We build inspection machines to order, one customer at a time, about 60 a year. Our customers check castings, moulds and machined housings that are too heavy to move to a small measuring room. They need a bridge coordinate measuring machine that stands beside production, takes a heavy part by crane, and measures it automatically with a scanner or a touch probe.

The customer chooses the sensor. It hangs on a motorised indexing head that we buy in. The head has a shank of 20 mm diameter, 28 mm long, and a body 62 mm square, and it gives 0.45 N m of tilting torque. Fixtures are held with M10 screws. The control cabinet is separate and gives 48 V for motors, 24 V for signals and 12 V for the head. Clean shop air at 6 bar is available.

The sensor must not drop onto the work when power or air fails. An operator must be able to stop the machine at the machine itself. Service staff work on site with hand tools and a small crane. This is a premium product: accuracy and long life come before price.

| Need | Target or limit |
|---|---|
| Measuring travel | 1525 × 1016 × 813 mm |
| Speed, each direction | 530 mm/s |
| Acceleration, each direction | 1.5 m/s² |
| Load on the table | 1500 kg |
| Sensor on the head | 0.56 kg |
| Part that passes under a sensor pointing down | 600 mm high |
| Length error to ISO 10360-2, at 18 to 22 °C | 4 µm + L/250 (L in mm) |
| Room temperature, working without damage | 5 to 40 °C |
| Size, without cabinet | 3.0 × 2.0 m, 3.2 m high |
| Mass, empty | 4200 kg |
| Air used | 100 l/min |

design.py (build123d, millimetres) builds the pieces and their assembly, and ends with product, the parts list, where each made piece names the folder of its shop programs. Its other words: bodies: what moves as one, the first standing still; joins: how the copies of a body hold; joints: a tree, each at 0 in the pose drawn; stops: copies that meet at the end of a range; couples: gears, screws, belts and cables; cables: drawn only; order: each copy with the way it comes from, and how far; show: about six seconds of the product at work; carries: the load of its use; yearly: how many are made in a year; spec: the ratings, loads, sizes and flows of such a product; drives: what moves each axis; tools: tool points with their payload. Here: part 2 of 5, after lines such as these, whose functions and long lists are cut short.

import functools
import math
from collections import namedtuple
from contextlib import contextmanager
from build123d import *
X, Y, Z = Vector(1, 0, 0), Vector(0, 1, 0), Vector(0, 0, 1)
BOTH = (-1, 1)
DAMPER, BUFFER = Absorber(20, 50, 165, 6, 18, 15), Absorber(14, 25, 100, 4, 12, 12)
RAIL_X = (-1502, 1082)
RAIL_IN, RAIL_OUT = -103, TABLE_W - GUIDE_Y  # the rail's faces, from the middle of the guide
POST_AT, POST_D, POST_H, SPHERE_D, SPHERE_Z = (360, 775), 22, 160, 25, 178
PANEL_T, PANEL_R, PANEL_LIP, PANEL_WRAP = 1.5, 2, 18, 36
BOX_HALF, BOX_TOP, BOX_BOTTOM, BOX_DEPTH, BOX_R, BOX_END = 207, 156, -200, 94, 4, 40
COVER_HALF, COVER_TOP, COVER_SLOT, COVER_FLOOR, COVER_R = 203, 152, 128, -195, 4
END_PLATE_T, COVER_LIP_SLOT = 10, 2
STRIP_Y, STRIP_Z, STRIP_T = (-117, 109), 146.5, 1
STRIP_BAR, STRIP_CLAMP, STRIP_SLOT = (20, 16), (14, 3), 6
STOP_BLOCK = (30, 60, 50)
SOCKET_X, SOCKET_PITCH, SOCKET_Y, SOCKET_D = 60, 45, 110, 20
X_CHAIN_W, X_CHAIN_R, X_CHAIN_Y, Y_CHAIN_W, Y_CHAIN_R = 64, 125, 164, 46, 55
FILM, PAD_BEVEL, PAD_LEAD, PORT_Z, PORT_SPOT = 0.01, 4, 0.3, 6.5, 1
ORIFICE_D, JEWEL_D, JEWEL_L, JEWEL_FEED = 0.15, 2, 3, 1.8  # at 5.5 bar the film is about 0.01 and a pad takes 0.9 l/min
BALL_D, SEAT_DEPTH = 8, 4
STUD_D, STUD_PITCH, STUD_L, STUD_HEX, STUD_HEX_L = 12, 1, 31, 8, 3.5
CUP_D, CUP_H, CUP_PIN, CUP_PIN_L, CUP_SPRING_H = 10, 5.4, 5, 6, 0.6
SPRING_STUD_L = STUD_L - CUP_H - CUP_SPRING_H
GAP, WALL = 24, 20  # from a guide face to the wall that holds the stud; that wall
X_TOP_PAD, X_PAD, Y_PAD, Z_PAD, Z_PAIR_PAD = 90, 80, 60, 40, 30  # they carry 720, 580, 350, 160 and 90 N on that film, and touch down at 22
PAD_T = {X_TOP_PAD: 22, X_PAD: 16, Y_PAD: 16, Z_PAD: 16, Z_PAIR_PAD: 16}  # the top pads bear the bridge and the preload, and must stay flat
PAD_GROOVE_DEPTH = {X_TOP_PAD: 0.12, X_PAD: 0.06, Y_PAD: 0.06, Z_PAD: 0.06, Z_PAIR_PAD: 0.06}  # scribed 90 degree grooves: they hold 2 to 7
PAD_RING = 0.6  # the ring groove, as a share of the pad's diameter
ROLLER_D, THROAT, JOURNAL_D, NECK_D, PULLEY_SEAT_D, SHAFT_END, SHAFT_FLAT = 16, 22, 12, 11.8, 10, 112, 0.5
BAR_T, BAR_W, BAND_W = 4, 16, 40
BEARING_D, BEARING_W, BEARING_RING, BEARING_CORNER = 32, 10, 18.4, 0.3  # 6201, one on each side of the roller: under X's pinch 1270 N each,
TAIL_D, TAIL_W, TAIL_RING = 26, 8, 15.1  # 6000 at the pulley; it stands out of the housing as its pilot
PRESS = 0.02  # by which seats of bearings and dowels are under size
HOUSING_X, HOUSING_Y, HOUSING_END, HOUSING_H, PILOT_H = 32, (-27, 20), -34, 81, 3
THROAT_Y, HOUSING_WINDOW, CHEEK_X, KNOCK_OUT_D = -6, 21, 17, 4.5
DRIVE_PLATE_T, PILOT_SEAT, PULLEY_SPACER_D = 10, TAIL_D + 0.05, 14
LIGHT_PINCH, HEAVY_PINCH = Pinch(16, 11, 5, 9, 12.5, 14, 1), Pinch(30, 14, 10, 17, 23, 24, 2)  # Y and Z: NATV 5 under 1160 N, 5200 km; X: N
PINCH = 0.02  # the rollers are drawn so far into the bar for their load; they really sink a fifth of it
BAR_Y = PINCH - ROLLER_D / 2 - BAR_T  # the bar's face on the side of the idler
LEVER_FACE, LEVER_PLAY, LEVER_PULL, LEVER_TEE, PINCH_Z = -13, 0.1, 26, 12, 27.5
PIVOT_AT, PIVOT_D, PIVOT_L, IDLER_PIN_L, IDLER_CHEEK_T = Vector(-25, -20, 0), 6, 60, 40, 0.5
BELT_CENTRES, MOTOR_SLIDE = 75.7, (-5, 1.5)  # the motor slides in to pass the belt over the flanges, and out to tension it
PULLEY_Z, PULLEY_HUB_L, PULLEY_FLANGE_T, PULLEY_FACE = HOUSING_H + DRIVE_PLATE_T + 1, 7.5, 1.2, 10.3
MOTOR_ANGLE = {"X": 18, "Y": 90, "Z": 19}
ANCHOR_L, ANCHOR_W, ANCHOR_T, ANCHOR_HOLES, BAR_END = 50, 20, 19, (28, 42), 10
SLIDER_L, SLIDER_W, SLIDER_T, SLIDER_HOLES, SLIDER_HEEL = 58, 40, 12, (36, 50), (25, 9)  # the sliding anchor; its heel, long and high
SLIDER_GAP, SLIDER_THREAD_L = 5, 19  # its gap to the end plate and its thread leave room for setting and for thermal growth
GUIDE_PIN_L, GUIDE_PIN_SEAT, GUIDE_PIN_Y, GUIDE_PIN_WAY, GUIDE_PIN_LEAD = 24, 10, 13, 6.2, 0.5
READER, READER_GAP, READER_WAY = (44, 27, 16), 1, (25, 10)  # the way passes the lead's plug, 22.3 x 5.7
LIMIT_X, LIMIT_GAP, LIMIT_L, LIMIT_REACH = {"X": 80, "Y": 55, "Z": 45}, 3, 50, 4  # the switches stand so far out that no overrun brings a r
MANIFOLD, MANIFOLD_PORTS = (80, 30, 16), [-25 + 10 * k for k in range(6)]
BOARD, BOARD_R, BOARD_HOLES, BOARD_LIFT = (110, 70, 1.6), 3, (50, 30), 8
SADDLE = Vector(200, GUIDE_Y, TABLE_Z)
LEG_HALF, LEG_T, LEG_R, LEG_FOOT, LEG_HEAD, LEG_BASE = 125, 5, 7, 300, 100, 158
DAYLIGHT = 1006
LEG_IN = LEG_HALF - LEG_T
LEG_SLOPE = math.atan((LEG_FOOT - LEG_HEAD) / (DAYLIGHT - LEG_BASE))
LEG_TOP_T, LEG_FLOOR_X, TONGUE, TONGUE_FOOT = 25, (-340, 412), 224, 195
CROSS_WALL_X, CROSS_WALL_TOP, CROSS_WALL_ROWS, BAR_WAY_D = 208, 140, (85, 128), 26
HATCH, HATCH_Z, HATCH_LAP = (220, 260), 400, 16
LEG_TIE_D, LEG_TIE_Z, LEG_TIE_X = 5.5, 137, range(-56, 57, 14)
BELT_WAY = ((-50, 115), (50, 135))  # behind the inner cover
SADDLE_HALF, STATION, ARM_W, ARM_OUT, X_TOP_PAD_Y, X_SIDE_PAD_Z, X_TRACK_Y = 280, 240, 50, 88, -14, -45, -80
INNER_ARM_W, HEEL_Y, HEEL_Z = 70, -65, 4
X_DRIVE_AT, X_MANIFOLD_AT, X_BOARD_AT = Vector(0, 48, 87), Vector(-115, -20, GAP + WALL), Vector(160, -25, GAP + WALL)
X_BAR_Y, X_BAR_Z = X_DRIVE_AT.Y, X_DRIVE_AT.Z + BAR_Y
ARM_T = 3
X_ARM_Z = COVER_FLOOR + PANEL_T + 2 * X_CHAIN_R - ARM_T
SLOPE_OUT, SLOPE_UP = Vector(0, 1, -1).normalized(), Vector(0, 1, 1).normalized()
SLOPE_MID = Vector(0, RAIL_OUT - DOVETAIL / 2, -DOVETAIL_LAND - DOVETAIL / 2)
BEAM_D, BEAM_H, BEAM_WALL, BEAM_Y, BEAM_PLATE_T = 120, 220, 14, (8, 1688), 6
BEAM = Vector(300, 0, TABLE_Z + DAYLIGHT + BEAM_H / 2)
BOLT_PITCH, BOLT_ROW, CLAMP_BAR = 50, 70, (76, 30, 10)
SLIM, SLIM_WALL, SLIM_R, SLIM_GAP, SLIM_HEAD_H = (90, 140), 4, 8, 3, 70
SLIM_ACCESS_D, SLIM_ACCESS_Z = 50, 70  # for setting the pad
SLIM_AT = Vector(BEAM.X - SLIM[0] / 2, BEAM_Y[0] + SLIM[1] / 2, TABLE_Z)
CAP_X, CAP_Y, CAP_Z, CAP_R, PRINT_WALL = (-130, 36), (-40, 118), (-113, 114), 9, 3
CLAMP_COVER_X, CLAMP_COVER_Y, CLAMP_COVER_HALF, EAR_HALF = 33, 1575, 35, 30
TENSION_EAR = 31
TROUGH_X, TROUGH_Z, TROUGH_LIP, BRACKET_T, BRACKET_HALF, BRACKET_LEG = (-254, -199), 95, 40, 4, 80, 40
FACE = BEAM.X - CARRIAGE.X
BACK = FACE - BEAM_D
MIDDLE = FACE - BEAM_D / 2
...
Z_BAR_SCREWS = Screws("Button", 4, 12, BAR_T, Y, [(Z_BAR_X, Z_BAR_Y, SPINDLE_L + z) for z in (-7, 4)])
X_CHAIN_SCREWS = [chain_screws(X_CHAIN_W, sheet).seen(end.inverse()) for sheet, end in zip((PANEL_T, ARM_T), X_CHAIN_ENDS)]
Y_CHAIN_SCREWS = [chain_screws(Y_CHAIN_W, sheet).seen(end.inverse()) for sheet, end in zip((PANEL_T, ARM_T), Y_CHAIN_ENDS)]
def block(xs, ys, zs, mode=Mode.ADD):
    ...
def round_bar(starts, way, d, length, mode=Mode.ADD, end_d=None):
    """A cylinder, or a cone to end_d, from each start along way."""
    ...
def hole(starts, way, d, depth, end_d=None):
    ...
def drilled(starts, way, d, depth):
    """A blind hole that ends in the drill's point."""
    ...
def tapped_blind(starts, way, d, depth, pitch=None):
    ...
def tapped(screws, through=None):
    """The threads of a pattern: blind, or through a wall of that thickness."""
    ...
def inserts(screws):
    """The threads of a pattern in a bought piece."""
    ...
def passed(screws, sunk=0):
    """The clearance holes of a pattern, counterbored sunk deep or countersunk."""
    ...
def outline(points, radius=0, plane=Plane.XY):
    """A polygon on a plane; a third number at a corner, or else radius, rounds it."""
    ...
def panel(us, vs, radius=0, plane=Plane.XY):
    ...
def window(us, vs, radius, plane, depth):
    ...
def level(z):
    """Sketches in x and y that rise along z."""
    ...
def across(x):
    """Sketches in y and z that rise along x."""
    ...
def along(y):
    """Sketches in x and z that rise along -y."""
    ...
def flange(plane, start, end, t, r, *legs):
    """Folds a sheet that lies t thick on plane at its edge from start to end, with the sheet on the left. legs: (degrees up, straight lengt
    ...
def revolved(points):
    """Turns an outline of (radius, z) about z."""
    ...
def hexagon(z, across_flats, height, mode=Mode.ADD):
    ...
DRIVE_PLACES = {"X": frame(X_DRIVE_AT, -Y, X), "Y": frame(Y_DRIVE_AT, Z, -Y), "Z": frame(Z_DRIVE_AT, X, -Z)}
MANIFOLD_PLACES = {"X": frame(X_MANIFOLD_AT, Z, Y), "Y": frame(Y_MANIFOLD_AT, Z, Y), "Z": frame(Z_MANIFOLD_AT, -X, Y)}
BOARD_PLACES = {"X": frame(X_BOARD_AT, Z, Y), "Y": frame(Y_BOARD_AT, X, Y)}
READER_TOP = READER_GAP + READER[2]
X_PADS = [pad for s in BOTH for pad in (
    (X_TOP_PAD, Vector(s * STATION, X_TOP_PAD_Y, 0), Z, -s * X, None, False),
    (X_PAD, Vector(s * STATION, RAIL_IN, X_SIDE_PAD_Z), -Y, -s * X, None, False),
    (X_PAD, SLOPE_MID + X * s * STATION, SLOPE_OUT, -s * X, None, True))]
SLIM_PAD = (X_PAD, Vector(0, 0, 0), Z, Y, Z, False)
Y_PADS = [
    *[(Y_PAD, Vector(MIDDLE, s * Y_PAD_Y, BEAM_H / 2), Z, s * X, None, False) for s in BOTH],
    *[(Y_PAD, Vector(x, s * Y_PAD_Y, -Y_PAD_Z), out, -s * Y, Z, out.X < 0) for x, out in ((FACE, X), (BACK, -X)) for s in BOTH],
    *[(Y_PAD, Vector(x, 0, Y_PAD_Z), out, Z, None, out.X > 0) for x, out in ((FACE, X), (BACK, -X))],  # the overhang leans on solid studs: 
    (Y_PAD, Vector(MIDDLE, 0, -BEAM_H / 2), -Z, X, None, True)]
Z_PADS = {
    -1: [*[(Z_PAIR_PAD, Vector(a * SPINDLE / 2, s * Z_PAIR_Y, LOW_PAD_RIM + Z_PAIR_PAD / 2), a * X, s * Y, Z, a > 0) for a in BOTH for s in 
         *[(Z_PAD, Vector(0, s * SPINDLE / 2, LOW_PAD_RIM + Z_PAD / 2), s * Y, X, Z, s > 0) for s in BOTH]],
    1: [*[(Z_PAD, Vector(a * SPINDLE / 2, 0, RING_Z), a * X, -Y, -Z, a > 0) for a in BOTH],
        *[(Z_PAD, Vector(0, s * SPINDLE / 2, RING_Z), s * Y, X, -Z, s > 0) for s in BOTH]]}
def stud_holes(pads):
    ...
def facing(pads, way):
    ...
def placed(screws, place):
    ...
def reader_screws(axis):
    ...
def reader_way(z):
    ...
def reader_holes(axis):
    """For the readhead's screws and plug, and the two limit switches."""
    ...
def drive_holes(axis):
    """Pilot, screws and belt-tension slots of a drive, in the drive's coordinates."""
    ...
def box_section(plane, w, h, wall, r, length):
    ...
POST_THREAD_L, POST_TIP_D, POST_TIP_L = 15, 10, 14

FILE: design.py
def make_reference_post():
    with BuildPart() as post:
        r = POST_D / 2
        revolved([(0, -POST_THREAD_L), (4, -POST_THREAD_L), (5, 1 - POST_THREAD_L), (5, -3), (3.9, -3), (3.9, 0), (r, 0), (r, POST_H - POST_TIP_L), (POST_TIP_D / 2, POST_H), (0, POST_H)])
        tapped_blind([(0, 0, POST_H)], -Z, 6, 10)
        hole([(0, -r, 25)], Y, 5.5, POST_D)  # for a tommy bar
    return post.part


# ---------------------------------------------------------------- guide covers
COVER_X = (RAIL_X[0] - END_PLATE_T, RAIL_X[1] + END_PLATE_T)
COVER_BEND = PANEL_T + COVER_R
COVER_LID = COVER_HALF - COVER_SLOT - COVER_BEND
END_PLACES, STRIP_PLACES = [[Pos(x, 0, 0) for x in xs] for xs in (END_MID, STRIP_X)]


def make_inner_cover():
    with BuildPart() as cover:
        plane, top, low = along(PANEL_T - COVER_HALF), COVER_TOP - COVER_BEND, 1
        extrude(panel(COVER_X, (low, top), 0, plane), PANEL_T)
        flange(plane, (COVER_X[1], top), (COVER_X[0], top), PANEL_T, COVER_R, (-90, COVER_LID))
        passed(COVER_TOP_SCREWS[0])
        passed(COVER_SIDE_SCREWS[0])
    return cover.part


def make_outer_cover():
    """Its floor is the trough in which the bridge's energy chain rolls"""
    with BuildPart() as cover:
        plane, top, low = along(COVER_HALF), COVER_TOP - COVER_BEND, COVER_FLOOR + COVER_BEND
        ends = (RAIL_X[0] + 1, RAIL_X[1] - 1)
        notch = [(ends[0], low), (ends[1], low), (ends[1], low + 4), (COVER_X[1], low + 4), (COVER_X[1], top), (COVER_X[0], top), (COVER_X[0], low + 4), (ends[0], low + 4)]
        extrude(outline(notch, 0, plane), PANEL_T)
        flange(plane, (COVER_X[1], top), (COVER_X[0], top), PANEL_T, COVER_R, (90, COVER_LID))
        flange(plane, (ends[0], low), (ends[1], low), PANEL_T, COVER_R, (90, COVER_HALF - RAIL_OUT - 2 * COVER_BEND), (-90, 20))
        for screws in (COVER_TOP_SCREWS[1], COVER_SIDE_SCREWS[1], X_CHAIN_SCREWS[0], placed(BUTTON_COVER_SCREWS, BUTTON_COVER_PLACE)):
            passed(screws)
        with BuildSketch(along(RAIL_OUT + PANEL_T)), Locations(*[(p.X, p.Z) for p in COVER_LIP_SCREWS.faces]):
            SlotOverall(CLEARANCE[COVER_LIP_SCREWS.d] + COVER_LIP_SLOT, CLEARANCE[COVER_LIP_SCREWS.d])
        extrude(amount=PANEL_T, mode=Mode.SUBTRACT)
        hole(SOCKETS, Z, SOCKET_D + 0.4, PANEL_T)
    return cover.part


def make_end_box():
    """A tray that laps over the ends of the covers; the rail's end is at x = 0."""
    with BuildPart() as box:
        plane, bend = across(BOX_END - PANEL_T), PANEL_T + BOX_R
        ys, zs = both(BOX_HALF - bend), (BOX_BOTTOM + bend, BOX_TOP - bend)
        extrude(panel(ys, zs, 0, plane), PANEL_T)
        corners = [(ys[0], zs[0]), (ys[1], zs[0]), (ys[1], zs[1]), (ys[0], zs[1])]
        for start, end in zip(corners, corners[1:] + corners[:1]):
            flange(plane, start, end, PANEL_T, BOX_R, (-90, BOX_DEPTH - bend))
        window((BOX_END - BOX_DEPTH - 10, 2), both(-RAIL_IN + 4), 3, level(BOX_BOTTOM), PANEL_T)
        passed(BOX_SCREWS.seen(Pos(RAIL_X[1], 0, 0)))
    return box.part


def make_guide_end_plate():
    """Carries covers, strip and drive bar; it is drilled for both kinds of anchor, so that it fits either end"""
    with BuildPart() as plate:
        half, top, low, plane = COVER_HALF - PANEL_T, COVER_TOP - PANEL_T, BOX_BOTTOM + PANEL_T, across(-END_PLATE_T / 2)
        extrude(panel(both(half), (low, top), 5, plane), END_PLATE_T)
        for screws in (END_PLATE_SCREWS[1], X_ANCHOR_SCREW, STRIP_PULLS[1]):
            passed(screws.seen(END_PLACES[1]))
        slider_holes("X", END_PLACES[0].inverse() * X_ANCHOR_PLACES[0])
        for screws in (*COVER_TOP_SCREWS, *COVER_SIDE_SCREWS, BOX_SCREWS):
            tapped(nearest(screws.seen(END_PLACES[1])))
    return plate.part


def nearest(screws, reach=100):
    """Those of a pattern that lie at this end of the guide."""
    return Screws(screws.kind, screws.d, screws.length, screws.grip, screws.out, [p for p in screws.faces if abs(p.X) < reach])


def make_dust_strip():
    """Passes between the saddle and the leg. Stretched with 560 N it sags 3.3, half its room over the cross walls; slots take up creep."""
    with BuildPart() as strip:
        with BuildSketch(level(STRIP_Z)):
            add(panel((RAIL_X[0] + 1, RAIL_X[1] - 1), STRIP_Y))
            with Locations(*[(p.X - math.copysign(STRIP_SLOT / 2, p.X), p.Y) for p in STRIP_SCREWS.faces]):
                SlotOverall(CLEARANCE[4] + STRIP_SLOT, CLEARANCE[4], mode=Mode.SUBTRACT)
        extrude(amount=STRIP_T)
    return strip.part


def make_strip_bar():
    """The strip is clamped on it with both bars backed off by 4; their screws then draw them home against the end plates"""
    with BuildPart() as bar:
        block(both(STRIP_BAR[0] / 2), STRIP_Y, (STRIP_Z - STRIP_BAR[1], STRIP_Z))
        tapped(nearest(STRIP_SCREWS.seen(STRIP_PLACES[1])), STRIP_BAR[1])
        tapped(STRIP_PULLS[1].seen(STRIP_PLACES[1]), STRIP_BAR[0])
    return bar.part


def make_strip_clamp():
    with BuildPart() as clamp:
        extrude(panel(both(STRIP_CLAMP[0] / 2), STRIP_Y, 2, level(STRIP_Z + STRIP_T)), STRIP_CLAMP[1])
        passed(nearest(STRIP_SCREWS.seen(STRIP_PLACES[1])))
    return clamp.part


def make_stop_block():
    """Carries a damper that points along -x"""
    with BuildPart() as stop:
        extrude(panel(both(STOP_BLOCK[0] / 2), both(STOP_BLOCK[1] / 2), 3), STOP_BLOCK[2])
        passed(nearest(STOP_SCREWS.seen(Pos(STOP_X[1], X_TOP_PAD_Y, 0))), STOP_BLOCK[2] - STOP_SCREWS.grip)
        hole([(-STOP_BLOCK[0] / 2, 0, GAP + WALL / 2)], X, DAMPER.d, STOP_BLOCK[0])
    return stop.part


# ---------------------------------------------------------------- air pads
def air_pad(d):
    """Face on z = 0, lapped flat to 0.001 after hard anodising. Air comes in at the rim, passes the jewel and spreads through the grooves.
    The ball only rocks in its cone, and beds in at the first setting."""
    with BuildPart() as pad:
        r, t, ring, v = d / 2, PAD_T[d], d / 2 * PAD_RING, PAD_GROOVE_DEPTH[d]
        revolved([(0, 0), (ring - v, 0), (ring, v), (ring + v, 0), (r - PAD_LEAD, 0), (r, PAD_LEAD), (r, t - PAD_BEVEL), (r - 2 * PAD_BEVEL, t), (SEAT_DEPTH, t), (0, t - SEAT_DEPTH)])
        for angle in (45, 135):
            extrude(Rot(0, 0, angle) * outline([(-2 * v, -v), (2 * v, -v), (0, v)], 0, across(0)), ring + v, both=True, mode=Mode.SUBTRACT)
        drilled([(r, 0, PORT_Z)], -X, 4.2, r + 1)
        hole([(r, 0, PORT_Z)], -X, 5, PORT_SPOT + 6)
        hole([(r, 0, PORT_Z)], -X, 9, PORT_SPOT)
        hole([(0, 0, 0)], Z, JEWEL_FEED, PORT_Z)
        hole([(0, 0, 0)], Z, JEWEL_D, v + JEWEL_L)
    return pad.part


def make_air_pad_90():
    return air_pad(X_TOP_PAD)


def make_air_pad_80():
    return air_pad(X_PAD)


def make_air_pad_60():
    return air_pad(Y_PAD)


def make_air_pad_40():
    return air_pad(Z_PAD)


def make_air_pad_30():
    return air_pad(Z_PAIR_PAD)


def stud_body(length):
    """Its tail takes a socket from the end, or a thin spanner from the side."""
    r = STUD_D / 2
    revolved([(0, 0), (r - 0.7, 0), (r, 0.7), (r, length - 0.7), (r - 0.7, length), (0, length)])
    hexagon(length, STUD_HEX, STUD_HEX_L)


def make_pad_stud():
    with BuildPart() as stud:
        stud_body(STUD_L)
        hole([(0, 0, 0)], Z, 2 * SEAT_DEPTH, SEAT_DEPTH, 0)
    return stud.part


def make_spring_stud():
    with BuildPart() as stud:
        stud_body(SPRING_STUD_L)
        drilled([(0, 0, 0)], Z, CUP_PIN + 0.1, CUP_PIN_L + 2)
    return stud.part


def make_spring_cup():
    with BuildPart() as cup:
        r, pin, top = CUP_D / 2, CUP_PIN / 2, CUP_H + CUP_PIN_L
        revolved([(0, SEAT_DEPTH), (SEAT_DEPTH, 0), (r, 0), (r, CUP_H), (pin, CUP_H), (pin, top - 0.5), (pin - 0.5, top), (0, top)])
    return cup.part


def make_manifold():
    """One gallery, M10 x 1 at its ends, twelve outlets M5"""
    with BuildPart() as manifold:
        (length, width, height) = MANIFOLD
        block(both(length / 2), both(width / 2), (0, height))
        hole([(-length / 2, 0, height / 2)], X, 9, length)
        for s in BOTH:
            hole([(s * length / 2, 0, height / 2)], -s * X, 10, 8)
            ports = grid(MANIFOLD_PORTS, [s * width / 2], [height / 2])
            hole(ports, -s * Y, 4.2, width / 2)
            hole(ports, -s * Y, 5, 6)
        passed(MANIFOLD_SCREWS, height - MANIFOLD_SCREWS.grip)
    return manifold.part


# ---------------------------------------------------------------- friction drive
JOURNAL_END, SHAFT_SHOULDER, SHAFT_RELIEF, RELIEF_DEPTH = THROAT + BEARING_W + 1, HOUSING_H + PILOT_H - TAIL_W, 1.2, 0.25
TEE_HALF = PINCH_Z + LEVER_TEE / 2


def make_drive_housing():
    """Two cheeks straddle the bar. Each holds a bearing, an end of the lever's pin and a pinch screw, so that nothing is overhung and the nip stays parallel."""
    with BuildPart() as housing:
        mouth, front = Plane((0, HOUSING_Y[0], 0), Z, Y), HOUSING_Y[0]
        extrude(panel((HOUSING_END, HOUSING_H), both(HOUSING_X), 0, mouth), HOUSING_Y[1] - front)
        block(both(HOUSING_X), (front, THROAT_Y), both(THROAT), Mode.SUBTRACT)
        window((HOUSING_END - 10, TEE_HALF + 1.5), (CHEEK_X, HOUSING_X + 10), 5, mouth, LEVER_FACE + 1 - front)
        window(both(THROAT), both(HOUSING_WINDOW), 5, mouth, HOUSING_Y[1] - front)  # the inner bearing goes in here
        for z, way, d, depth in ((HOUSING_END, Z, BEARING_D, THROAT + BEARING_W - HOUSING_END), (HOUSING_H, -Z, TAIL_D, HOUSING_H - THROAT)):
            hole([(0, 0, z)], way, d - PRESS, depth)
            hole([(0, 0, z)], way, d - PRESS + 0.6, 0.3, d - PRESS)
        tapped(HOUSING_SCREWS)
        drilled([PIVOT_AT + Z * HOUSING_END], Z, PIVOT_D - PRESS, PIVOT_L / 2 + 2 - HOUSING_END)
        hole([PIVOT_AT], Z, KNOCK_OUT_D, HOUSING_H)
        passed(PINCH_SCREWS[LIGHT_PINCH])
    return housing.part


def make_roller_shaft():
    """Hardened and ground, its seats to k5; the friction roller lies between the two journals."""
    with BuildPart() as shaft:
        r, j, n, p = ROLLER_D / 2, JOURNAL_D / 2, NECK_D / 2, PULLEY_SEAT_D / 2
        revolved([(0, -JOURNAL_END), (j - 0.5, -JOURNAL_END), (j, 0.5 - JOURNAL_END), (j, -THROAT), (r, -THROAT), (r, THROAT), (j, THROAT), (j, JOURNAL_END), (n, JOURNAL_END + 0.5),
                  (n, SHAFT_SHOULDER), (p, SHAFT_SHOULDER), (p, SHAFT_END - 0.5), (p - 0.5, SHAFT_END), (0, SHAFT_END)])
        with BuildSketch(Plane.XZ), Locations(*[(j - RELIEF_DEPTH + SHAFT_RELIEF, z) for z in both(THROAT + SHAFT_RELIEF / 2)]):
            SlotOverall(2 * SHAFT_RELIEF, SHAFT_RELIEF)
        revolve(axis=Axis.Z, mode=Mode.SUBTRACT)
        block((p - SHAFT_FLAT, p), both(p), (PULLEY_Z, PULLEY_Z + PULLEY_HUB_L + 0.5), Mode.SUBTRACT)
    return shaft.part


PULLEY_SPACER_L = PULLEY_Z - HOUSING_H - PILOT_H


def make_pulley_spacer():
    with BuildPart() as spacer:
        round_bar([(0, 0, 0)], Z, PULLEY_SPACER_D, PULLEY_SPACER_L)
        hole([(0, 0, 0)], Z, PULLEY_SEAT_D + 0.2, PULLEY_SPACER_L)
    return spacer.part


def idler_y(pinch):
    return BAR_Y + PINCH - pinch.d / 2


def pinch_lever(pinch):
    """Swings between the housing's cheeks, and holds the track roller's pin at both ends. Two screws draw its cross bar, one on each side of the bar."""
    with BuildPart() as lever:
        side, half, neck = along(LEVER_FACE), THROAT - LEVER_PLAY, HOUSING_X - LEVER_TEE
        edge = [(-HOUSING_X, half, 2), (neck, half, 3), (neck, TEE_HALF, 2), (HOUSING_X, TEE_HALF, 2)]
        extrude(outline(edge + [(x, -z, r) for x, z, r in edge[::-1]], 0, side), pinch.lever)
        window(both(pinch.d / 2 + 4), both(pinch.width / 2 + IDLER_CHEEK_T + 0.05), 3, side, pinch.lever)
        hole([PIVOT_AT - Z * half], Z, PIVOT_D + 0.02, 2 * half)  # F7
        hole([(0, idler_y(pinch), -half)], Z, pinch.pin - PRESS, 2 * half)
        tapped(PINCH_SCREWS[pinch], pinch.lever)
    return lever.part


def make_pinch_lever():
    return pinch_lever(LIGHT_PINCH)


def make_x_pinch_lever():
    return pinch_lever(HEAVY_PINCH)


def make_bar_anchor():
    with BuildPart() as anchor:
        block((0, ANCHOR_L), both(ANCHOR_W / 2), (-ANCHOR_T, 0))
        tapped(BAR_SCREWS, ANCHOR_T)
        tapped_blind(ANCHOR_PULL.faces, X, ANCHOR_PULL.d, 17)
    return anchor.part


def make_sliding_anchor():
    """Floats on two pins in the end plate. A screw on disc springs pulls its heel in line with the bar, so that the pins carry no moment"""
    with BuildPart() as anchor:
        block((0, SLIDER_L), both(SLIDER_W / 2), (-SLIDER_T, 0))
        block((0, SLIDER_HEEL[0]), both(SLIDER_W / 2), (0, SLIDER_HEEL[1]))
        tapped(SLIDER_SCREWS, SLIDER_T)
        tapped_blind(TENSION_SCREWS["X"].faces, X, TENSION_SCREWS["X"].d, SLIDER_THREAD_L)
        drilled(GUIDE_PINS, X, DOWEL_D - PRESS, GUIDE_PIN_SEAT)
    return anchor.part


def slider_holes(axis, place):
    """For the tension screw and the guide pins, through the end plate whose inner face stands at place."""
    out, t, screw = turned(place, -X), SLIDER_PLATE_T[axis], placed(TENSION_SCREWS[axis], place)
    pins = [(place * Pos(p)).position for p in GUIDE_PINS]
    hole(screw.faces, out, CLEARANCE[screw.d], t)
    hole(pins, out, GUIDE_PIN_WAY, t)
    hole(pins, out, GUIDE_PIN_WAY + 2 * GUIDE_PIN_LEAD, GUIDE_PIN_LEAD, GUIDE_PIN_WAY)


def stretched_bar(span, width):
    """Between two end plates that are span apart. At x = 0 the sliding anchor keeps it taut as it grows with heat; the fixed anchor at the other end takes the drive's force."""
    holes = [SLIDER_GAP + x for x in SLIDER_HOLES] + [span - x for x in ANCHOR_HOLES]
    with BuildPart() as bar:
        extrude(panel((min(holes) - BAR_END, max(holes) + BAR_END), both(width / 2), 2), BAR_T)
        hole(grid(holes, [0], [0]), Z, CLEARANCE[BAR_SCREWS.d], BAR_T)
    return bar.part


def make_x_drive_bar():
    return stretched_bar(RAIL_X[1] - RAIL_X[0], BAR_W)


def make_y_drive_band():
    return stretched_bar(BEAM_Y[1] - BEAM_Y[0], BAND_W)


def make_z_drive_bar():
    """Hangs from the spindle's cap, beside the spindle; its lower end slides in the bar guide, so that heat can't bow the spindle.
    It buckles at 360 N over the roller, which gives 160, and at 810 N over the clamp, which gives 385."""
    with BuildPart() as bar:
        extrude(panel((Z_BAR_X - BAR_W / 2, Z_BAR_X + BAR_W / 2), (BAR_EAR_Z, SPINDLE_L + SPINDLE_CAP_T), 2, along(Z_BAR_Y + BAR_T)), BAR_T)
        passed(Z_BAR_SCREWS)
    return bar.part


def make_x_drive_plate():
    with BuildPart() as plate:
        foot = GAP + WALL - X_DRIVE_AT.Z
        extrude(outline([(-38, foot), (104, foot), (104, 51, 6), (20, 51, 6), (-38, 24, 6)], 0, level(HOUSING_H)), DRIVE_PLATE_T)
        drive_holes("X")
        tapped(X_PLATE_SCREWS.seen(DRIVE_PLACES["X"]))
        tapped(GUARD_SCREWS, DRIVE_PLATE_T)
    return plate.part


GUARD_R, GUARD_H, GUARD_WALL = (32, 12), 24, 1.6

def make_belt_guard():
    """Over the X belt, which a finger could reach under the dust strip"""
    with BuildPart() as guard:
        seat, line = level(HOUSING_H + DRIVE_PLATE_T), Rot(0, 0, MOTOR_ANGLE["X"])
        with BuildSketch() as ears:
            for p in GUARD_SCREWS.faces:
                middle = X.rotate(Axis.Z, MOTOR_ANGLE["X"]) * BELT_CENTRES / 2
                SlotCenterPoint(((p.X + middle.X) / 2, (p.Y + middle.Y) / 2), (p.X, p.Y), 11)
        extrude(seat * ears.face(), GUARD_SCREWS.grip, dir=Z)
        for wall, mode in ((GUARD_WALL, Mode.ADD), (0, Mode.SUBTRACT)):
            big, small = GUARD_R[0] + wall, GUARD_R[1] + wall
            lean = Y.rotate(Axis.Z, -math.degrees(math.asin((big - small) / BELT_CENTRES)))
            a, b = lean * big, X * BELT_CENTRES + lean * small
            with BuildSketch() as hull:
                with BuildLine():
                    Line(a, b)
                    ThreePointArc(b, (BELT_CENTRES + small, 0), (b.X, -b.Y))
                    Line((b.X, -b.Y), (a.X, -a.Y))
                    ThreePointArc((a.X, -a.Y), (-big, 0), a)
                make_face()
            extrude(seat * (line * hull.face()), GUARD_H + wall, dir=Z, mode=mode)
        passed(GUARD_SCREWS)
    return guard.part


def make_y_drive_plate():
    with BuildPart() as plate:
        end = Z_PLATE_X - Y_DRIVE_AT.X
        extrude(outline([(-38, -27, 5), (38, -27, 5), (38, end), (-38, end)], 0, level(HOUSING_H)), DRIVE_PLATE_T)
        drive_holes("Y")
        tapped(Y_HANGER_SCREW.seen(DRIVE_PLACES["Y"]), DRIVE_PLATE_T)
        tapped(Y_PLATE_SCREWS.seen(DRIVE_PLACES["Y"]))
    return plate.part


ENCODER_WAY, VALVE_WAY = Vector(Z_PLATE_X, 85, -62), Vector(Z_PLATE_X, 103, 80)


def make_z_drive_plate():
    """Also the front wall of the carriage."""
    with BuildPart() as plate:
        back, wall = DRIVE_PLACES["Z"].inverse(), across(Z_PLATE_X)
        extrude(back * panel(both(DECK_HALF), both(DECK), 0, wall), DRIVE_PLATE_T)
        way = [(-106, -58), (-56, -58), (-36, -50), (14, -50), (14, -10), (-106, -10)]  # for leads and tubes
        extrude(back * outline(way, 8, wall), DRIVE_PLATE_T, mode=Mode.SUBTRACT)
        hole([(back * Pos(p)).position for p in (ENCODER_WAY, VALVE_WAY)], Z, 12, DRIVE_PLATE_T)
        drive_holes("Z")
        for screws in Z_PLATE_SCREWS:
            tapped(screws.seen(DRIVE_PLACES["Z"]))
        for screws, place in ((MANIFOLD_SCREWS, MANIFOLD_PLACES["Z"]), (BOARD_POSTS, BOARD_PLACES["Y"])):
            tapped(placed(screws, back * place), DRIVE_PLATE_T)
        tapped(VALVE_SCREWS.seen(DRIVE_PLACES["Z"]), DRIVE_PLATE_T)
        for screws in (Y_PLATE_SCREWS, REGULATOR_SCREWS):
            passed(screws.seen(DRIVE_PLACES["Z"]))
    return plate.part


def make_reader_spacer():
    with BuildPart() as spacer:
        extrude(panel(both(READER[0] / 2), both(8), 3, level(READER_TOP)), GAP - READER_TOP)
        passed(reader_screws("X"))
        extrude(reader_way(READER_TOP), GAP - READER_TOP, mode=Mode.SUBTRACT)
    return spacer.part


def make_junction_board():
    with BuildPart() as board:
        extrude(panel(both(BOARD[0] / 2), both(BOARD[1] / 2), BOARD_R), BOARD[2])
        hole(BOARD_POSTS.faces, Z, 3.2, BOARD[2])
    return board.part


# ---------------------------------------------------------------- saddle and drive leg
ARM_PLACES, WALL_PLACES = [[Pos(s * x, 0, 0) for s in BOTH] for x in (STATION, CROSS_WALL_X)]
ARM_DOWELS = [Vector(0, INNER_ARM_Y, GAP), Vector(0, OUTER_ARM_Y, GAP)]
X_WAYS = [X_MANIFOLD_AT.X + x for x in both(52)]


def dowel_holes(faces, way, through=None):
    """Tight in the piece that they pass through, a push fit in the blind hole."""
    if through:
        hole(faces, way, DOWEL_D - PRESS, through)
    else:
        drilled(faces, way, DOWEL_D, DOWEL_L / 2 + 3)


def make_saddle_plate():
    with BuildPart() as plate:
        ear, neck = INNER_ARM_Y - WALL / 2 - 3, STATION - ARM_W / 2 - 5
        half = [(neck, -LEG_IN, 10), (neck, ear, 5), (SADDLE_HALF, ear, 5), (SADDLE_HALF, LEG_IN, 5)]
        extrude(outline(half + [(-x, y, r) for x, y, r in half[::-1]], 0, level(GAP)), WALL)
        for x in X_WAYS:
            window((x - 13, x + 13), (X_MANIFOLD_AT.Y - 35, X_MANIFOLD_AT.Y + 35), 9, level(GAP), WALL)
        stud_holes(facing(X_PADS, Z))
        for place in ARM_PLACES:
            for screws in (INNER_ARM_SCREWS, HEEL_SCREWS, OUTER_ARM_SCREWS):
                passed(placed(screws, place), WALL - screws.grip)
            dowel_holes([p + place.position for p in ARM_DOWELS], Z, WALL)
        for screws in (X_PLATE_SCREWS, *[placed(WALL_SCREWS, place) for place in WALL_PLACES]):
            passed(screws, WALL - screws.grip)
        for screws in (*TONGUE_SCREWS, placed(MANIFOLD_SCREWS, MANIFOLD_PLACES["X"]), placed(BOARD_POSTS, BOARD_PLACES["X"])):
            tapped(screws)
        reader_holes("X")
    return plate.part


def arm_pads(way):
    return [(d, face - X * STATION, *rest) for d, face, *rest in facing(X_PADS, way) if face.X > 0]


def make_inner_arm():
    """Reaches into the groove for the upright pad, which keeps the bridge square. Its heel, over the rail, braces it against the saddle."""
    with BuildPart() as arm:
        back, face, low = INNER_ARM_Y - WALL / 2, INNER_ARM_Y + WALL / 2, X_SIDE_PAD_Z - 20
        angle = [(back, GAP), (back, low, 3), (face, low, 3), (face, HEEL_Z, 12), (HEEL_Y, HEEL_Z, 3), (HEEL_Y, GAP)]
        extrude(outline(angle, 0, across(-INNER_ARM_W / 2)), INNER_ARM_W)
        stud_holes(arm_pads(-Y))
        tapped(INNER_ARM_SCREWS)
        tapped(HEEL_SCREWS, GAP - HEEL_Z)
        dowel_holes(ARM_DOWELS[:1], -Z)
    return arm.part


def make_outer_arm():
    """Hooks under the dovetail for the inclined pad."""
    with BuildPart() as arm:
        inner, outer = SLOPE_MID + SLOPE_OUT * GAP, SLOPE_MID + SLOPE_OUT * (GAP + WALL)
        tips = [p - SLOPE_UP * 16 for p in (outer, inner)]
        hook = [(ARM_OUT, GAP), (LEG_IN, GAP), (LEG_IN, outer.Z + LEG_IN - outer.Y, 20), *[(p.Y, p.Z, 3) for p in tips], (ARM_OUT, inner.Z + ARM_OUT - inner.Y, 10)]
        extrude(outline(hook, 0, across(-ARM_W / 2)), ARM_W)
        stud_holes(arm_pads(SLOPE_OUT))
        tapped(OUTER_ARM_SCREWS)
        dowel_holes(ARM_DOWELS[1:], -Z)
    return arm.part


def make_cross_wall():
    """One at each end of the saddle shuts the leg's two sides into a box, up to the dust strip: 60 N along the beam sway the bridge by 0.0007"""
    with BuildPart() as wall:
        block(both(WALL / 2), both(LEG_IN), (GAP + WALL, CROSS_WALL_TOP))
        hole([(-WALL / 2, X_BAR_Y, X_BAR_Z + BAR_T / 2)], X, BAR_WAY_D, WALL)
        for screws in (WALL_SCREWS, *WALL_END_SCREWS):
            tapped(screws)
        for s, p in zip(BOTH, WALL_DOWELS):
            drilled([p], -s * Y, DOWEL_D, DOWEL_L - LEG_T + 3)
    return wall.part


def leg_edge(z, inset=0):
    """Half the leg's length at height z, inset square to the slanted face."""
    return LEG_FOOT - (z - LEG_BASE) * math.tan(LEG_SLOPE) - inset / math.cos(LEG_SLOPE)


def leg_shell():
    """One side of the leg and the slanted face in front of it. The side runs on down past the dust strip to the saddle and its cross walls.
    The leg is welded on a spacer of the saddle's width, and these holes are drilled and reamed afterwards."""
    plane, low, top, step = along(-LEG_IN), LEG_BASE - LEG_T, DAYLIGHT - 4, GAP + WALL + 2
    start, end = [(leg_edge(z, LEG_T + LEG_R), z) for z in (LEG_BASE, top)]
    edge = [(TONGUE_FOOT, GAP, 5), (TONGUE_FOOT, step, 3), (TONGUE, step, 5), (TONGUE, low, 3)]
    extrude(outline([(-leg_edge(low), low), *[(-x, z, r) for x, z, r in edge[::-1]], *edge, (start[0] - 2, low), start, end, (-leg_edge(top), top)], 0, plane), LEG_T)
    flange(plane, start, end, LEG_T, LEG_R, (-90, 2 * LEG_IN - LEG_R))
    passed(TONGUE_SCREWS[0])
    for place in WALL_PLACES:
        passed(placed(WALL_END_SCREWS[0], place))
        dowel_holes([WALL_DOWELS[0] + place.position], -Y, LEG_T)


HALF_TURN = Rot(0, 0, 180)


def make_inner_leg_shell():
    with BuildPart() as shell:
        leg_shell()
        window(*BELT_WAY, 12, along(-LEG_IN), LEG_T)
        passed(LEG_HEAD_SCREWS)
    return shell.part


def make_outer_leg_shell():
    """With a hatch, a way in for the cables, and holes for the ties that keep them off the edge of the dust strip"""
    with BuildPart() as shell:
        leg_shell()
        window(both(HATCH[0] / 2), [HATCH_Z + z for z in both(HATCH[1] / 2)], 30, along(-LEG_IN), LEG_T)
        window(both(85), (X_ARM_Z, X_ARM_Z + 70), 12, along(-LEG_IN), LEG_T)
        hole(grid(LEG_TIE_X, [-LEG_IN], [LEG_TIE_Z]), -Y, LEG_TIE_D, LEG_T)
        for screws in (HATCH_SCREWS, X_ARM_SCREWS):
            tapped(screws.seen(HALF_TURN), LEG_T)
    return shell.part


def make_leg_floor():
    """Closes the leg, and runs on as an apron over the dust strip."""
    with BuildPart() as floor:
        way = [(70, LEG_IN), (70, LEG_IN - 22, 5), (-70, LEG_IN - 22, 5), (-70, LEG_IN)]
        extrude(outline([(LEG_FLOOR_X[0], -LEG_IN, 4), (LEG_FLOOR_X[1], -LEG_IN, 4), (LEG_FLOOR_X[1], LEG_IN, 4), *way, (LEG_FLOOR_X[0], LEG_IN, 4)], 0, level(LEG_BASE - LEG_T)), LEG_T)
    return floor.part


LEG_WAY = ((-80, -40), (-75, -5))


def make_leg_head():
    """Faced and reamed for the beam's dowels after the leg is welded."""
    with BuildPart() as head:
        low, to_leg = DAYLIGHT - LEG_TOP_T, Pos(SADDLE - BEAM)
        extrude(panel(both(round(leg_edge(DAYLIGHT - 1, LEG_T) - 0.5)), both(LEG_IN), LEG_R + 1, level(low)), LEG_TOP_T)
        window(*LEG_WAY, 10, level(low), LEG_TOP_T)
        tapped(DRIVE_LEG_BOLTS.seen(to_leg), LEG_TOP_T)
        tapped(LEG_HEAD_SCREWS)
        hole([BEAM_AIR[0] - to_leg.position], -Z, AIR_WAY_D, LEG_TOP_T)
        dowel_holes([p - to_leg.position for p in BEAM_DOWELS], -Z, LEG_TOP_T)
    return head.part


def make_hatch():
    with BuildPart() as hatch:
        extrude(panel(both(HATCH[0] / 2 + HATCH_LAP), [HATCH_Z + z for z in both(HATCH[1] / 2 + HATCH_LAP)], 30, along(LEG_HALF + 2)), 2)
        passed(HATCH_SCREWS)
    return hatch.part


def make_x_cable_arm():
    """Carries the moving end of the bridge's energy chain."""
    with BuildPart() as arm:
        plane, xs, foot = along(LEG_HALF + ARM_T), (-145, -90), X_ARM_Z + 2 * ARM_T
        extrude(panel(xs, (foot, X_ARM_Z + 38), 0, plane), ARM_T)
        flange(plane, (xs[0], foot), (xs[1], foot), ARM_T, ARM_T, (-90, X_CHAIN_Y + X_CHAIN_W / 2 - LEG_HALF - 2 * ARM_T))
        for screws in (X_ARM_SCREWS, X_CHAIN_SCREWS[1]):
            passed(screws)
    return arm.part


# ---------------------------------------------------------------- slim leg and beam
SLIM_IN = [v / 2 - SLIM_WALL for v in SLIM]
SLIM_AIR = BEAM_AIR[1] + BEAM - SLIM_AT


def make_slim_leg():
    with BuildPart() as leg:
        box_section(level(SLIM_GAP), *SLIM, SLIM_WALL, SLIM_R, DAYLIGHT - 1 - SLIM_GAP)
        hole([(-SLIM[0] / 2, 0, SLIM_ACCESS_Z)], X, SLIM_ACCESS_D, SLIM_WALL)
        for screws in SLIM_SCREWS:
            passed(screws)
    return leg.part


def slim_plug(low, height):
    extrude(panel(both(SLIM_IN[0] - 0.1), both(SLIM_IN[1] - 0.1), SLIM_R - SLIM_WALL + 1, level(low)), height)
    hole([(SLIM_AIR.X, SLIM_AIR.Y, low)], Z, AIR_WAY_D, height)


def make_slim_leg_head():
    with BuildPart() as head:
        slim_plug(DAYLIGHT - SLIM_HEAD_H, SLIM_HEAD_H)
        for screws in (*SLIM_SCREWS, SLIM_LEG_BOLTS.seen(Pos(SLIM_AT - BEAM))):
            tapped(screws)
    return head.part


def make_slim_leg_foot():
    with BuildPart() as foot:
        slim_plug(GAP, WALL)
        stud_holes([SLIM_PAD])
    return foot.part


BEAM_SCREWS = [*BEAM_PLATE_SCREWS, CAP_SCREWS, BRACKET_SCREWS]
ACCESS_D = 20


def make_beam():
    with BuildPart() as beam:
        section = along(BEAM_Y[1])
        extrude(panel((-BEAM_D, 0), both(BEAM_H / 2), 1.5, section), BEAM_Y[1] - BEAM_Y[0])
        window((BEAM_WALL - BEAM_D, -BEAM_WALL), both(BEAM_H / 2 - BEAM_WALL), 8, section, BEAM_Y[1] - BEAM_Y[0])
        for bolts in (DRIVE_LEG_BOLTS, SLIM_LEG_BOLTS):
            hole(bolts.faces, Z, CLEARANCE[bolts.d], BEAM_WALL)
            hole([p + Z * BEAM_H for p in bolts.faces], -Z, ACCESS_D, BEAM_WALL)  # for the key
        hole(BEAM_AIR, Z, AIR_WAY_D, BEAM_WALL)
        hole(BEAM_DOWELS[:1], Z, DOWEL_D, BEAM_WALL)  # bonded bushes, one round and one slotted
        with BuildSketch(Plane(BEAM_DOWELS[1], Y, Z)):
            SlotCenterToCenter(DOWEL_SLOT, DOWEL_D)
        extrude(amount=BEAM_WALL, mode=Mode.SUBTRACT)
        for screws in BEAM_SCREWS:
            inserts(screws)
    return beam.part


def make_clamp_bar():
    """Lies inside the beam, and spreads the load of two screws over the ceramic"""
    with BuildPart() as bar:
        extrude(panel(both(CLAMP_BAR[0] / 2), both(CLAMP_BAR[1] / 2), 5), CLAMP_BAR[2])
        hole(grid(both(BOLT_PITCH / 2), [0], [0]), Z, CLEARANCE[10], CLAMP_BAR[2])
    return bar.part


Y_ANCHOR_PLACES = [frame((ANCHOR_T, y, 0), X, -s * Y) for s, y in zip(BOTH, BEAM_Y)]
FAR_END, NEAR_END = Pos(0, BEAM_Y[1], 0), Pos(0, BEAM_Y[0], 0) * Rot(180, 0, 0)


def beam_plate(ear):
    h = BEAM_H / 2
    extrude(outline([(-BEAM_D, -h, 2), (2, -h, 2), (2, -EAR_HALF), (ear, -EAR_HALF, 2), (ear, EAR_HALF, 2), (2, EAR_HALF), (2, h, 2), (-BEAM_D, h, 2)], 0, along(BEAM_PLATE_T)), BEAM_PLATE_T)
    passed(BEAM_PLATE_SCREWS[1].seen(FAR_END))


def make_beam_end_plate():
    """Closes the beam over the drive leg; its ear holds the band's fixed anchor."""
    with BuildPart() as plate:
        beam_plate(ANCHOR_T + 5)
        passed(placed(ANCHOR_PULL, Y_ANCHOR_PLACES[1]).seen(FAR_END))
        tapped(CLAMP_COVER_SCREWS.seen(FAR_END), BEAM_PLATE_T)
    return plate.part


def make_tension_plate():
    """Closes the beam under the cap; its ear guides the band's sliding anchor and seats the springs"""
    with BuildPart() as plate:
        beam_plate(TENSION_EAR)
        slider_holes("Y", NEAR_END.inverse() * Y_ANCHOR_PLACES[0])
    return plate.part


def make_beam_cap():
    """Slides over the end of the beam and the top of the slim leg."""
    with BuildPart() as cap:
        for wall, mode in ((0, Mode.ADD), (PRINT_WALL, Mode.SUBTRACT)):
            with BuildPart(mode=mode) as skin:
                xs, front = (CAP_X[0] + wall, CAP_X[1] - wall), CAP_Y[0] + wall
                extrude(outline([(xs[0], CAP_Y[1]), (xs[0], front, CAP_R - wall), (xs[1], front, CAP_R - wall), (xs[1], CAP_Y[1])], 0, level(CAP_Z[0] + wall * 0.8)), CAP_Z[1] - CAP_Z[0] - 1.8 * wall)
                fillet([e for e in skin.edges() if e.center().Y < CAP_Y[1] - 1 and abs(e.center().Z) > BEAM_H / 2], PRINT_WALL + 1 - wall)
        window((-SLIM[0] - 1, 1), (BEAM_Y[0] - 1, CAP_Y[1] + 10), SLIM_R, level(CAP_Z[0]), PRINT_WALL)
        window((BRACKET_Y[0] - BRACKET_T - BRACKET_LEG, CAP_Y[1] + 10), both(BRACKET_HALF + 3), 4, across(CAP_X[0]), PRINT_WALL)  # passes the trough's bracket
        round_bar(CAP_SCREWS.faces, -X, 14, CAP_SCREWS.grip - 1)
        passed(CAP_SCREWS)
    return cap.part


def make_band_cover():
    with BuildPart() as cover:
        end = BEAM_Y[1] + BEAM_PLATE_T
        block((2.5, CLAMP_COVER_X), (CLAMP_COVER_Y, end + PRINT_WALL), both(CLAMP_COVER_HALF))
        fillet([e for e in cover.edges() if e.center().X > 3], PRINT_WALL)
        block((0, CLAMP_COVER_X - PRINT_WALL), (CLAMP_COVER_Y + PRINT_WALL, end), both(CLAMP_COVER_HALF - PRINT_WALL), Mode.SUBTRACT)
        block((0, ANCHOR_T + BAR_T + 1), (CLAMP_COVER_Y, end), both(BAND_W / 2 + 1), Mode.SUBTRACT)
        passed(CLAMP_COVER_SCREWS)
    return cover.part


Y_BUFFER_X = REAR_MID - FACE
BRACKET_PLACES = [Pos(0, BRACKET_Y[0], 0) * Rot(180, 0, 0), Pos(0, BRACKET_Y[1], 0)]


def make_trough_bracket():
    """Holds the cable trough and a buffer behind the beam"""
    with BuildPart() as bracket:
        plane, bend, h = along(BRACKET_T), BRACKET_T + 5, BRACKET_HALF
        xs = (TROUGH_X[0] + PANEL_T + bend, -BEAM_D - bend)
        extrude(panel(xs, both(h), 0, plane), BRACKET_T)
        for s, x in zip(BOTH, xs):
            flange(plane, (x, -s * h), (x, s * h), BRACKET_T, 5, (-90, BRACKET_LEG - bend))
        passed(BRACKET_SCREWS.seen(BRACKET_PLACES[1]))
        tapped(TROUGH_SCREWS.seen(BRACKET_PLACES[1]), BRACKET_T)
        hole([(Y_BUFFER_X, 0, 0)], Y, BUFFER.d + 0.5, BRACKET_T)
    return bracket.part


def make_cable_trough():
    with BuildPart() as trough:
        plane, bend = level(-TROUGH_Z), PANEL_T + PANEL_R
        xs, ys = (TROUGH_X[0] + bend, TROUGH_X[1] - bend), (BRACKET_Y[0] - BRACKET_LEG, BRACKET_Y[1] + BRACKET_LEG)
        extrude(panel(xs, ys, 0, plane), PANEL_T)
        flange(plane, (xs[0], ys[1]), (xs[0], ys[0]), PANEL_T, PANEL_R, (90, 2 * TROUGH_Z - bend))
        flange(plane, (xs[1], BRACKET_Y[0] + 5), (xs[1], BRACKET_Y[1] - 5), PANEL_T, PANEL_R, (90, TROUGH_LIP - bend))
        for y in (BRACKET_Y[0] + 4, BRACKET_Y[1] - 4):  # reliefs
            window((xs[1] - 2, xs[1]), (y - 1, y + 1), 0, plane, PANEL_T)
        for screws in (TROUGH_SCREWS, Y_CHAIN_SCREWS[0]):
            passed(screws)
    return trough.part


# ---------------------------------------------------------------- carriage
def spindle_way(z, front=-RING_IN):
    window((FRONT_IN + WALL + 1, Z_PLATE_X - 2), (front, RING_IN), 5, level(z), WALL)


def bar_way(z, depth):
    window(BAR_WAY_X, (SPINDLE / 2, BAR_WAY_Y), 9, level(z), depth)


def make_top_plate():
    with BuildPart() as plate:
        rear, top = REAR_IN - WALL, DECK + WALL
        half = [(rear, PLATE_HALF, 5), (MIDDLE + 20, PLATE_HALF, 20), (MIDDLE + 50, DECK_HALF, 20), (RING_OUT, DECK_HALF, 5)]
        extrude(outline(half + [(x, -y, r) for x, y, r in half[::-1]], 0, level(DECK)), WALL)
        spindle_way(DECK)
        for x, ys in ((BACK - 8, (-80, 45)), (FACE + 6, (-45, 80))):  # ways for the tubes
            window((x - 10, x + 10), ys, 9, level(DECK), WALL)
        stud_holes(facing(Y_PADS, Z))
        for screws in (TOP_SCREWS, Z_PLATE_SCREWS[1], CLAMP_SCREWS):
            passed(screws, WALL - screws.grip)
        passed(Y_HANGER_SCREW, WALL + Y_HANGER_L - Y_HANGER_SCREW.grip)
        for screws in (RING_SCREWS[1], placed(MANIFOLD_SCREWS, MANIFOLD_PLACES["Y"])):
            tapped(screws)
        dowel_holes(PLATE_DOWELS, Z, WALL)
        dowel_holes([p + Z * top for p in RING_DOWELS], -Z, WALL)
    return plate.part


def make_bottom_plate():
    with BuildPart() as plate:
        rear, low = REAR_IN - WALL, -DECK - WALL
        half = [(rear, TIE_HALF, 5), (-RING_OUT - 4, TIE_HALF, 10), (-RING_OUT - 4, RING_OUT + 2, 5), (FRONT_IN, RING_OUT + 2, 9), (FRONT_IN, PLATE_HALF, 2), (RING_OUT, PLATE_HALF, 5)]
        extrude(outline(half + [(x, -y, r) for x, y, r in half[::-1]], 0, level(low)), WALL)
        spindle_way(low, 2 - RING_IN)  # it leaves a wall beside the screws of the readhead's post
        bar_way(low, WALL)
        stud_holes(facing(Y_PADS, -Z))
        for screws in (BOTTOM_SCREWS, Z_PLATE_SCREWS[0], Z_POST_SCREWS):
            passed(screws, WALL - screws.grip)
        tapped(RING_SCREWS[0])
        dowel_holes([p + Z * low for p in RING_DOWELS], Z, WALL)
    return plate.part


def edge_holes(x):
    """Screws in the upper and lower edge of the upright plate at x, and dowels in the upper one."""
    for screws in (TOP_SCREWS, BOTTOM_SCREWS):
        tapped(nearest(screws.seen(Pos(x, 0, 0)), 1).seen(Pos(-x, 0, 0)))
    dowel_holes([p for p in PLATE_DOWELS if p.X == x], -Z)


def make_front_plate():
    """Narrow above, where the Y and Z drives pass."""
    with BuildPart() as plate:
        half = [(PLATE_HALF, -DECK, 0), (PLATE_HALF, STEM_Z, 10), (STEM_HALF, STEM_Z, 12), (STEM_HALF, DECK, 0)]
        extrude(outline(half + [(-y, z, r) for y, z, r in half[::-1]], 0, across(FRONT_IN)), WALL)
        stud_holes(facing(Y_PADS, X))
        edge_holes(FRONT_MID)
    return plate.part


def make_rear_plate():
    with BuildPart() as plate:
        half = [(PLATE_HALF - 20, -DECK, 0), (PLATE_HALF - 20, HOOD_STEP_Z + 3, 12), (PLATE_HALF, HOOD_STEP_Z + 23, 12), (PLATE_HALF, DECK, 0)]
        extrude(outline(half + [(-y, z, r) for y, z, r in half[::-1]], 0, across(REAR_IN - WALL)), WALL)
        for s in BOTH:
            window(sorted((s * 28, s * 80)), (25, 85), 12, across(REAR_IN - WALL), WALL)
        stud_holes(facing(Y_PADS, -X))
        edge_holes(REAR_MID)
        reader_holes("Y")
        for screws in (HOOD_REAR_POSTS, Y_ARM_SCREWS):
            tapped(screws)
    return plate.part


def pad_ring(side):
    low = side * RING_Z - RING_H / 2
    extrude(panel(both(RING_OUT), both(RING_OUT), 6, level(low)), RING_H)
    window(both(RING_IN), both(RING_IN), 10, level(low), RING_H)
    bar_way(low, RING_H)
    stud_holes(Z_PADS[side])
    passed(RING_SCREWS[side > 0], RING_H - RING_SCREWS[0].grip)
    dowel_holes([p + Z * side * (DECK + WALL) for p in RING_DOWELS], side * Z)


def make_upper_ring():
    with BuildPart() as ring:
        pad_ring(1)
        for screws in TOWER_SCREWS:
            tapped(screws)
        tapped_blind(grid([0], both(Z_BUFFER_Y), [RING_Z + RING_H / 2]), -Z, 4, 7)
    return ring.part


def make_lower_ring():
    with BuildPart() as ring:
        pad_ring(-1)
        tapped(BELLY_SCREWS)
    return ring.part


def make_reader_post():
    with BuildPart() as post:
        extrude(panel((Z_TRACK_X - 7, Z_TRACK_X + 17), (-DECK, Z_READER_Z + LIMIT_X["Z"] + 10), 0, along(-RING_IN)), Z_POST_T)
        reader_holes("Z")
        tapped(Z_POST_SCREWS)
    return post.part


CLAMP_AT = Vector(Z_BAR_X, CLAMP_Y[1], DECK - THRUSTER_D / 2 - 1)
CLAMP_JAW, CLAMP_THROAT = (Z_BAR_Y - CLAMP_PLAY - LINING[1], Z_BAR_Y + 6), Z_BAR_X + BAR_W / 2 + 3


def make_clamp_body():
    """Straddles the Z bar. Unless the brake valve feeds it, a spring squeezes the dry bar between two linings, which hold 385 N: three times the spindle's weight."""
    with BuildPart() as clamp:
        block(CLAMP_X, CLAMP_Y, (DECK - CLAMP_H, DECK))
        block((CLAMP_X[0], CLAMP_THROAT), CLAMP_JAW, (DECK - CLAMP_H, DECK), Mode.SUBTRACT)
        hole([CLAMP_AT], -Y, 16, CLAMP_Y[1] - CLAMP_JAW[1])
        tapped(CLAMP_SCREWS)
    return clamp.part

def make_y_cable_arm():
    """Reaches through the hood, and carries the moving end of the carriage's energy chain."""
    with BuildPart() as arm:
        plane, root, neck = level(Y_ARM_Z), REAR_IN - WALL - 2 * ARM_T, 24
        half = [(root, neck, 0), (root - 8, neck, 4), (root - 8, Y_ARM_HALF, 6), (Y_ARM_X, Y_ARM_HALF, 2)]
        extrude(outline(half + [(x, -y, r) for x, y, r in half[::-1]], 0, plane), ARM_T)
        flange(plane, (root, -neck), (root, neck), ARM_T, ARM_T, (90, 28))
        for screws in (Y_ARM_SCREWS, Y_CHAIN_SCREWS[1]):
            passed(screws)
    return arm.part


TOWER_Z, Z_TIE = (DECK + WALL + 4, TOWER_CAP_Z + TOWER_CAP_T), 620


def make_tower():
    """A channel that stands on the upper ring and carries counterbalance and hood."""
    with BuildPart() as tower:
        plane, bend = across(TOWER_WEB - TOWER_T), TOWER_T + 4
        half = RING_OUT + TOWER_T - bend
        extrude(panel(both(half), TOWER_Z, 0, plane), TOWER_T)
        for s in BOTH:
            flange(plane, (s * half, TOWER_Z[s < 0]), (s * half, TOWER_Z[s > 0]), TOWER_T, 4, (-90, TOWER_WEB - bend + 60))
        sides = along(RING_OUT + TOWER_T)
        extrude(outline([(-60, RING_Z + 60), (-TOWER_CAP_HALF - 3, TOWER_Z[1]), (-60, TOWER_Z[1])], 0, sides), 2 * (RING_OUT + TOWER_T), mode=Mode.SUBTRACT)
        for wall, depth in ((sides, 2 * (RING_OUT + TOWER_T)), (plane, TOWER_T)):
            window(both(14), (TOWER_Z[0] - 20, RING_Z + 14), 13, wall, depth)  # for the spanner on the studs
        for z in range(260, 900, 190):
            window((5, 58), (z, z + 150), 20, sides, 2 * (RING_OUT + TOWER_T))
        window(both(45), (215, 300), 20, plane, TOWER_T)
        hole(grid([TOWER_WEB], (-48, -21, 0, 21, 48), [Z_TIE]), -X, 5.5, TOWER_T)  # ties for the fixed end of the cable loop
        for screws in (*TOWER_SCREWS, *TOWER_CAP_SCREWS):
            passed(screws)
    return tower.part


ROD_EYE_Z = TOWER_CAP_Z + TOWER_CAP_T - SWIVEL_OUTER_W / 2


def make_tower_cap():
    """The counterbalance rod swivels in it, so that it can't bend the spindle."""
    with BuildPart() as cap:
        top = TOWER_CAP_Z + TOWER_CAP_T
        block(both(TOWER_CAP_HALF), both(RING_OUT), (TOWER_CAP_Z, top))
        hole([(0, 0, top)], -Z, SWIVEL_BEARING_D - 2, TOWER_CAP_T)
        hole([(0, 0, top)], -Z, SWIVEL_BEARING_D - PRESS, SWIVEL_OUTER_W)
        hole([(0, 0, TOWER_CAP_Z)], Z, 18, TOWER_CAP_T - SWIVEL_OUTER_W - 1.5)
        for screws in (*TOWER_CAP_SCREWS, HOOD_BACK_POST):
            tapped(screws)
        tapped(HOOD_TOP_POSTS, TOWER_CAP_T)
        hole(grid([0], both(Z_BUFFER_Y), [top]), -Z, 4, TOWER_CAP_T)
    return cap.part


# ---------------------------------------------------------------- hood
def hood_row(z, blend=50):
    """Front crease and half width at height z, blended from row to row."""
    if blend:
        near = [hood_row(z + blend * k / 8, 0) for k in range(-8, 9)]
        return [sum(column) / len(near) for column in zip(*near)]
    (z0, *a), (z1, *b) = next(((p, q) for p, q in zip(HOOD_ROWS, HOOD_ROWS[1:]) if z <= q[0]), HOOD_ROWS[-2:])
    return [u + (v - u) * (z - z0) / (z1 - z0) for u, v in zip(a, b)]


def hood_half(z, x):
    return hood_row(z)[1] - (x - SEAM_X) * math.tan(math.radians(HOOD_DRAFT))


def hood_section(z, inset, rear=SEAM_X - 15):
    """Flat drafted sides and a crowned front."""
    crease = hood_row(z)[0]
    half, back = hood_half(z, crease), hood_half(z, rear) - inset
    radius = (half**2 + HOOD_CROWN**2) / (2 * HOOD_CROWN)
    corner = (crease + HOOD_CROWN - radius + math.sqrt((radius - inset) ** 2 - (half - inset) ** 2), half - inset)
    with BuildSketch(level(z)) as section:
        with BuildLine():
            Polyline(corner, (rear, back), (rear, -back), (corner[0], -corner[1]))
            ThreePointArc((corner[0], -corner[1]), (crease + HOOD_CROWN - inset, 0), corner)
        make_face()
        fillet(section.vertices().group_by(Axis.X)[-1], HOOD_CORNER - inset)
    return section.sketch.face()


def roof(x, z, way):
    """Cuts a top through that point, which falls by the draft along way."""
    split(bisect_by=Plane((x, 0, z), z_dir=Z.rotate(Axis.Y, way * HOOD_DRAFT)), keep=Keep.BOTTOM)


@functools.cache
def hood_front_body(inset):
    heights = [HOOD_BOTTOM - 20 + (HOOD_TOP - HOOD_BOTTOM + 40) * k / 23 for k in range(24)]
    with BuildPart() as body:
        loft([hood_section(z, inset) for z in heights])
        roof(0, HOOD_TOP - inset, 1)
        fillet([e for e in body.edges() if e.center().Z > HOOD_TOP - 20 and e.center().X > SEAM_X], HOOD_EDGE - inset)
    return body.part


def seam(z):
    return SEAM_X + (SEAM_TOP_X - SEAM_X) * max(z - HOOD_WAIST, 0) / (SEAM_TOP_Z - HOOD_WAIST)


def low_seam(z):
    return SEAM_X + (SEAM_KNEE - z) * math.tan(math.radians(SEAM_SLANT))


def narrow_half(x):
    return (x - STOP_AT.X) * math.tan(math.radians(HOOD_DRAFT)) - STOP_AT.Y


def narrow_section(z, inset, spread=0):
    """The part of the hood that hangs behind and below the beam, and passes between the legs."""
    rear, front = HOOD_REAR + inset, 0
    half = [(rear, narrow_half(rear) - inset + spread, HOOD_REAR_R - inset), (front, narrow_half(front) - inset + spread, 0)]
    return outline(half + [(x, -y, r) for x, y, r in half[::-1]], 0, level(z))
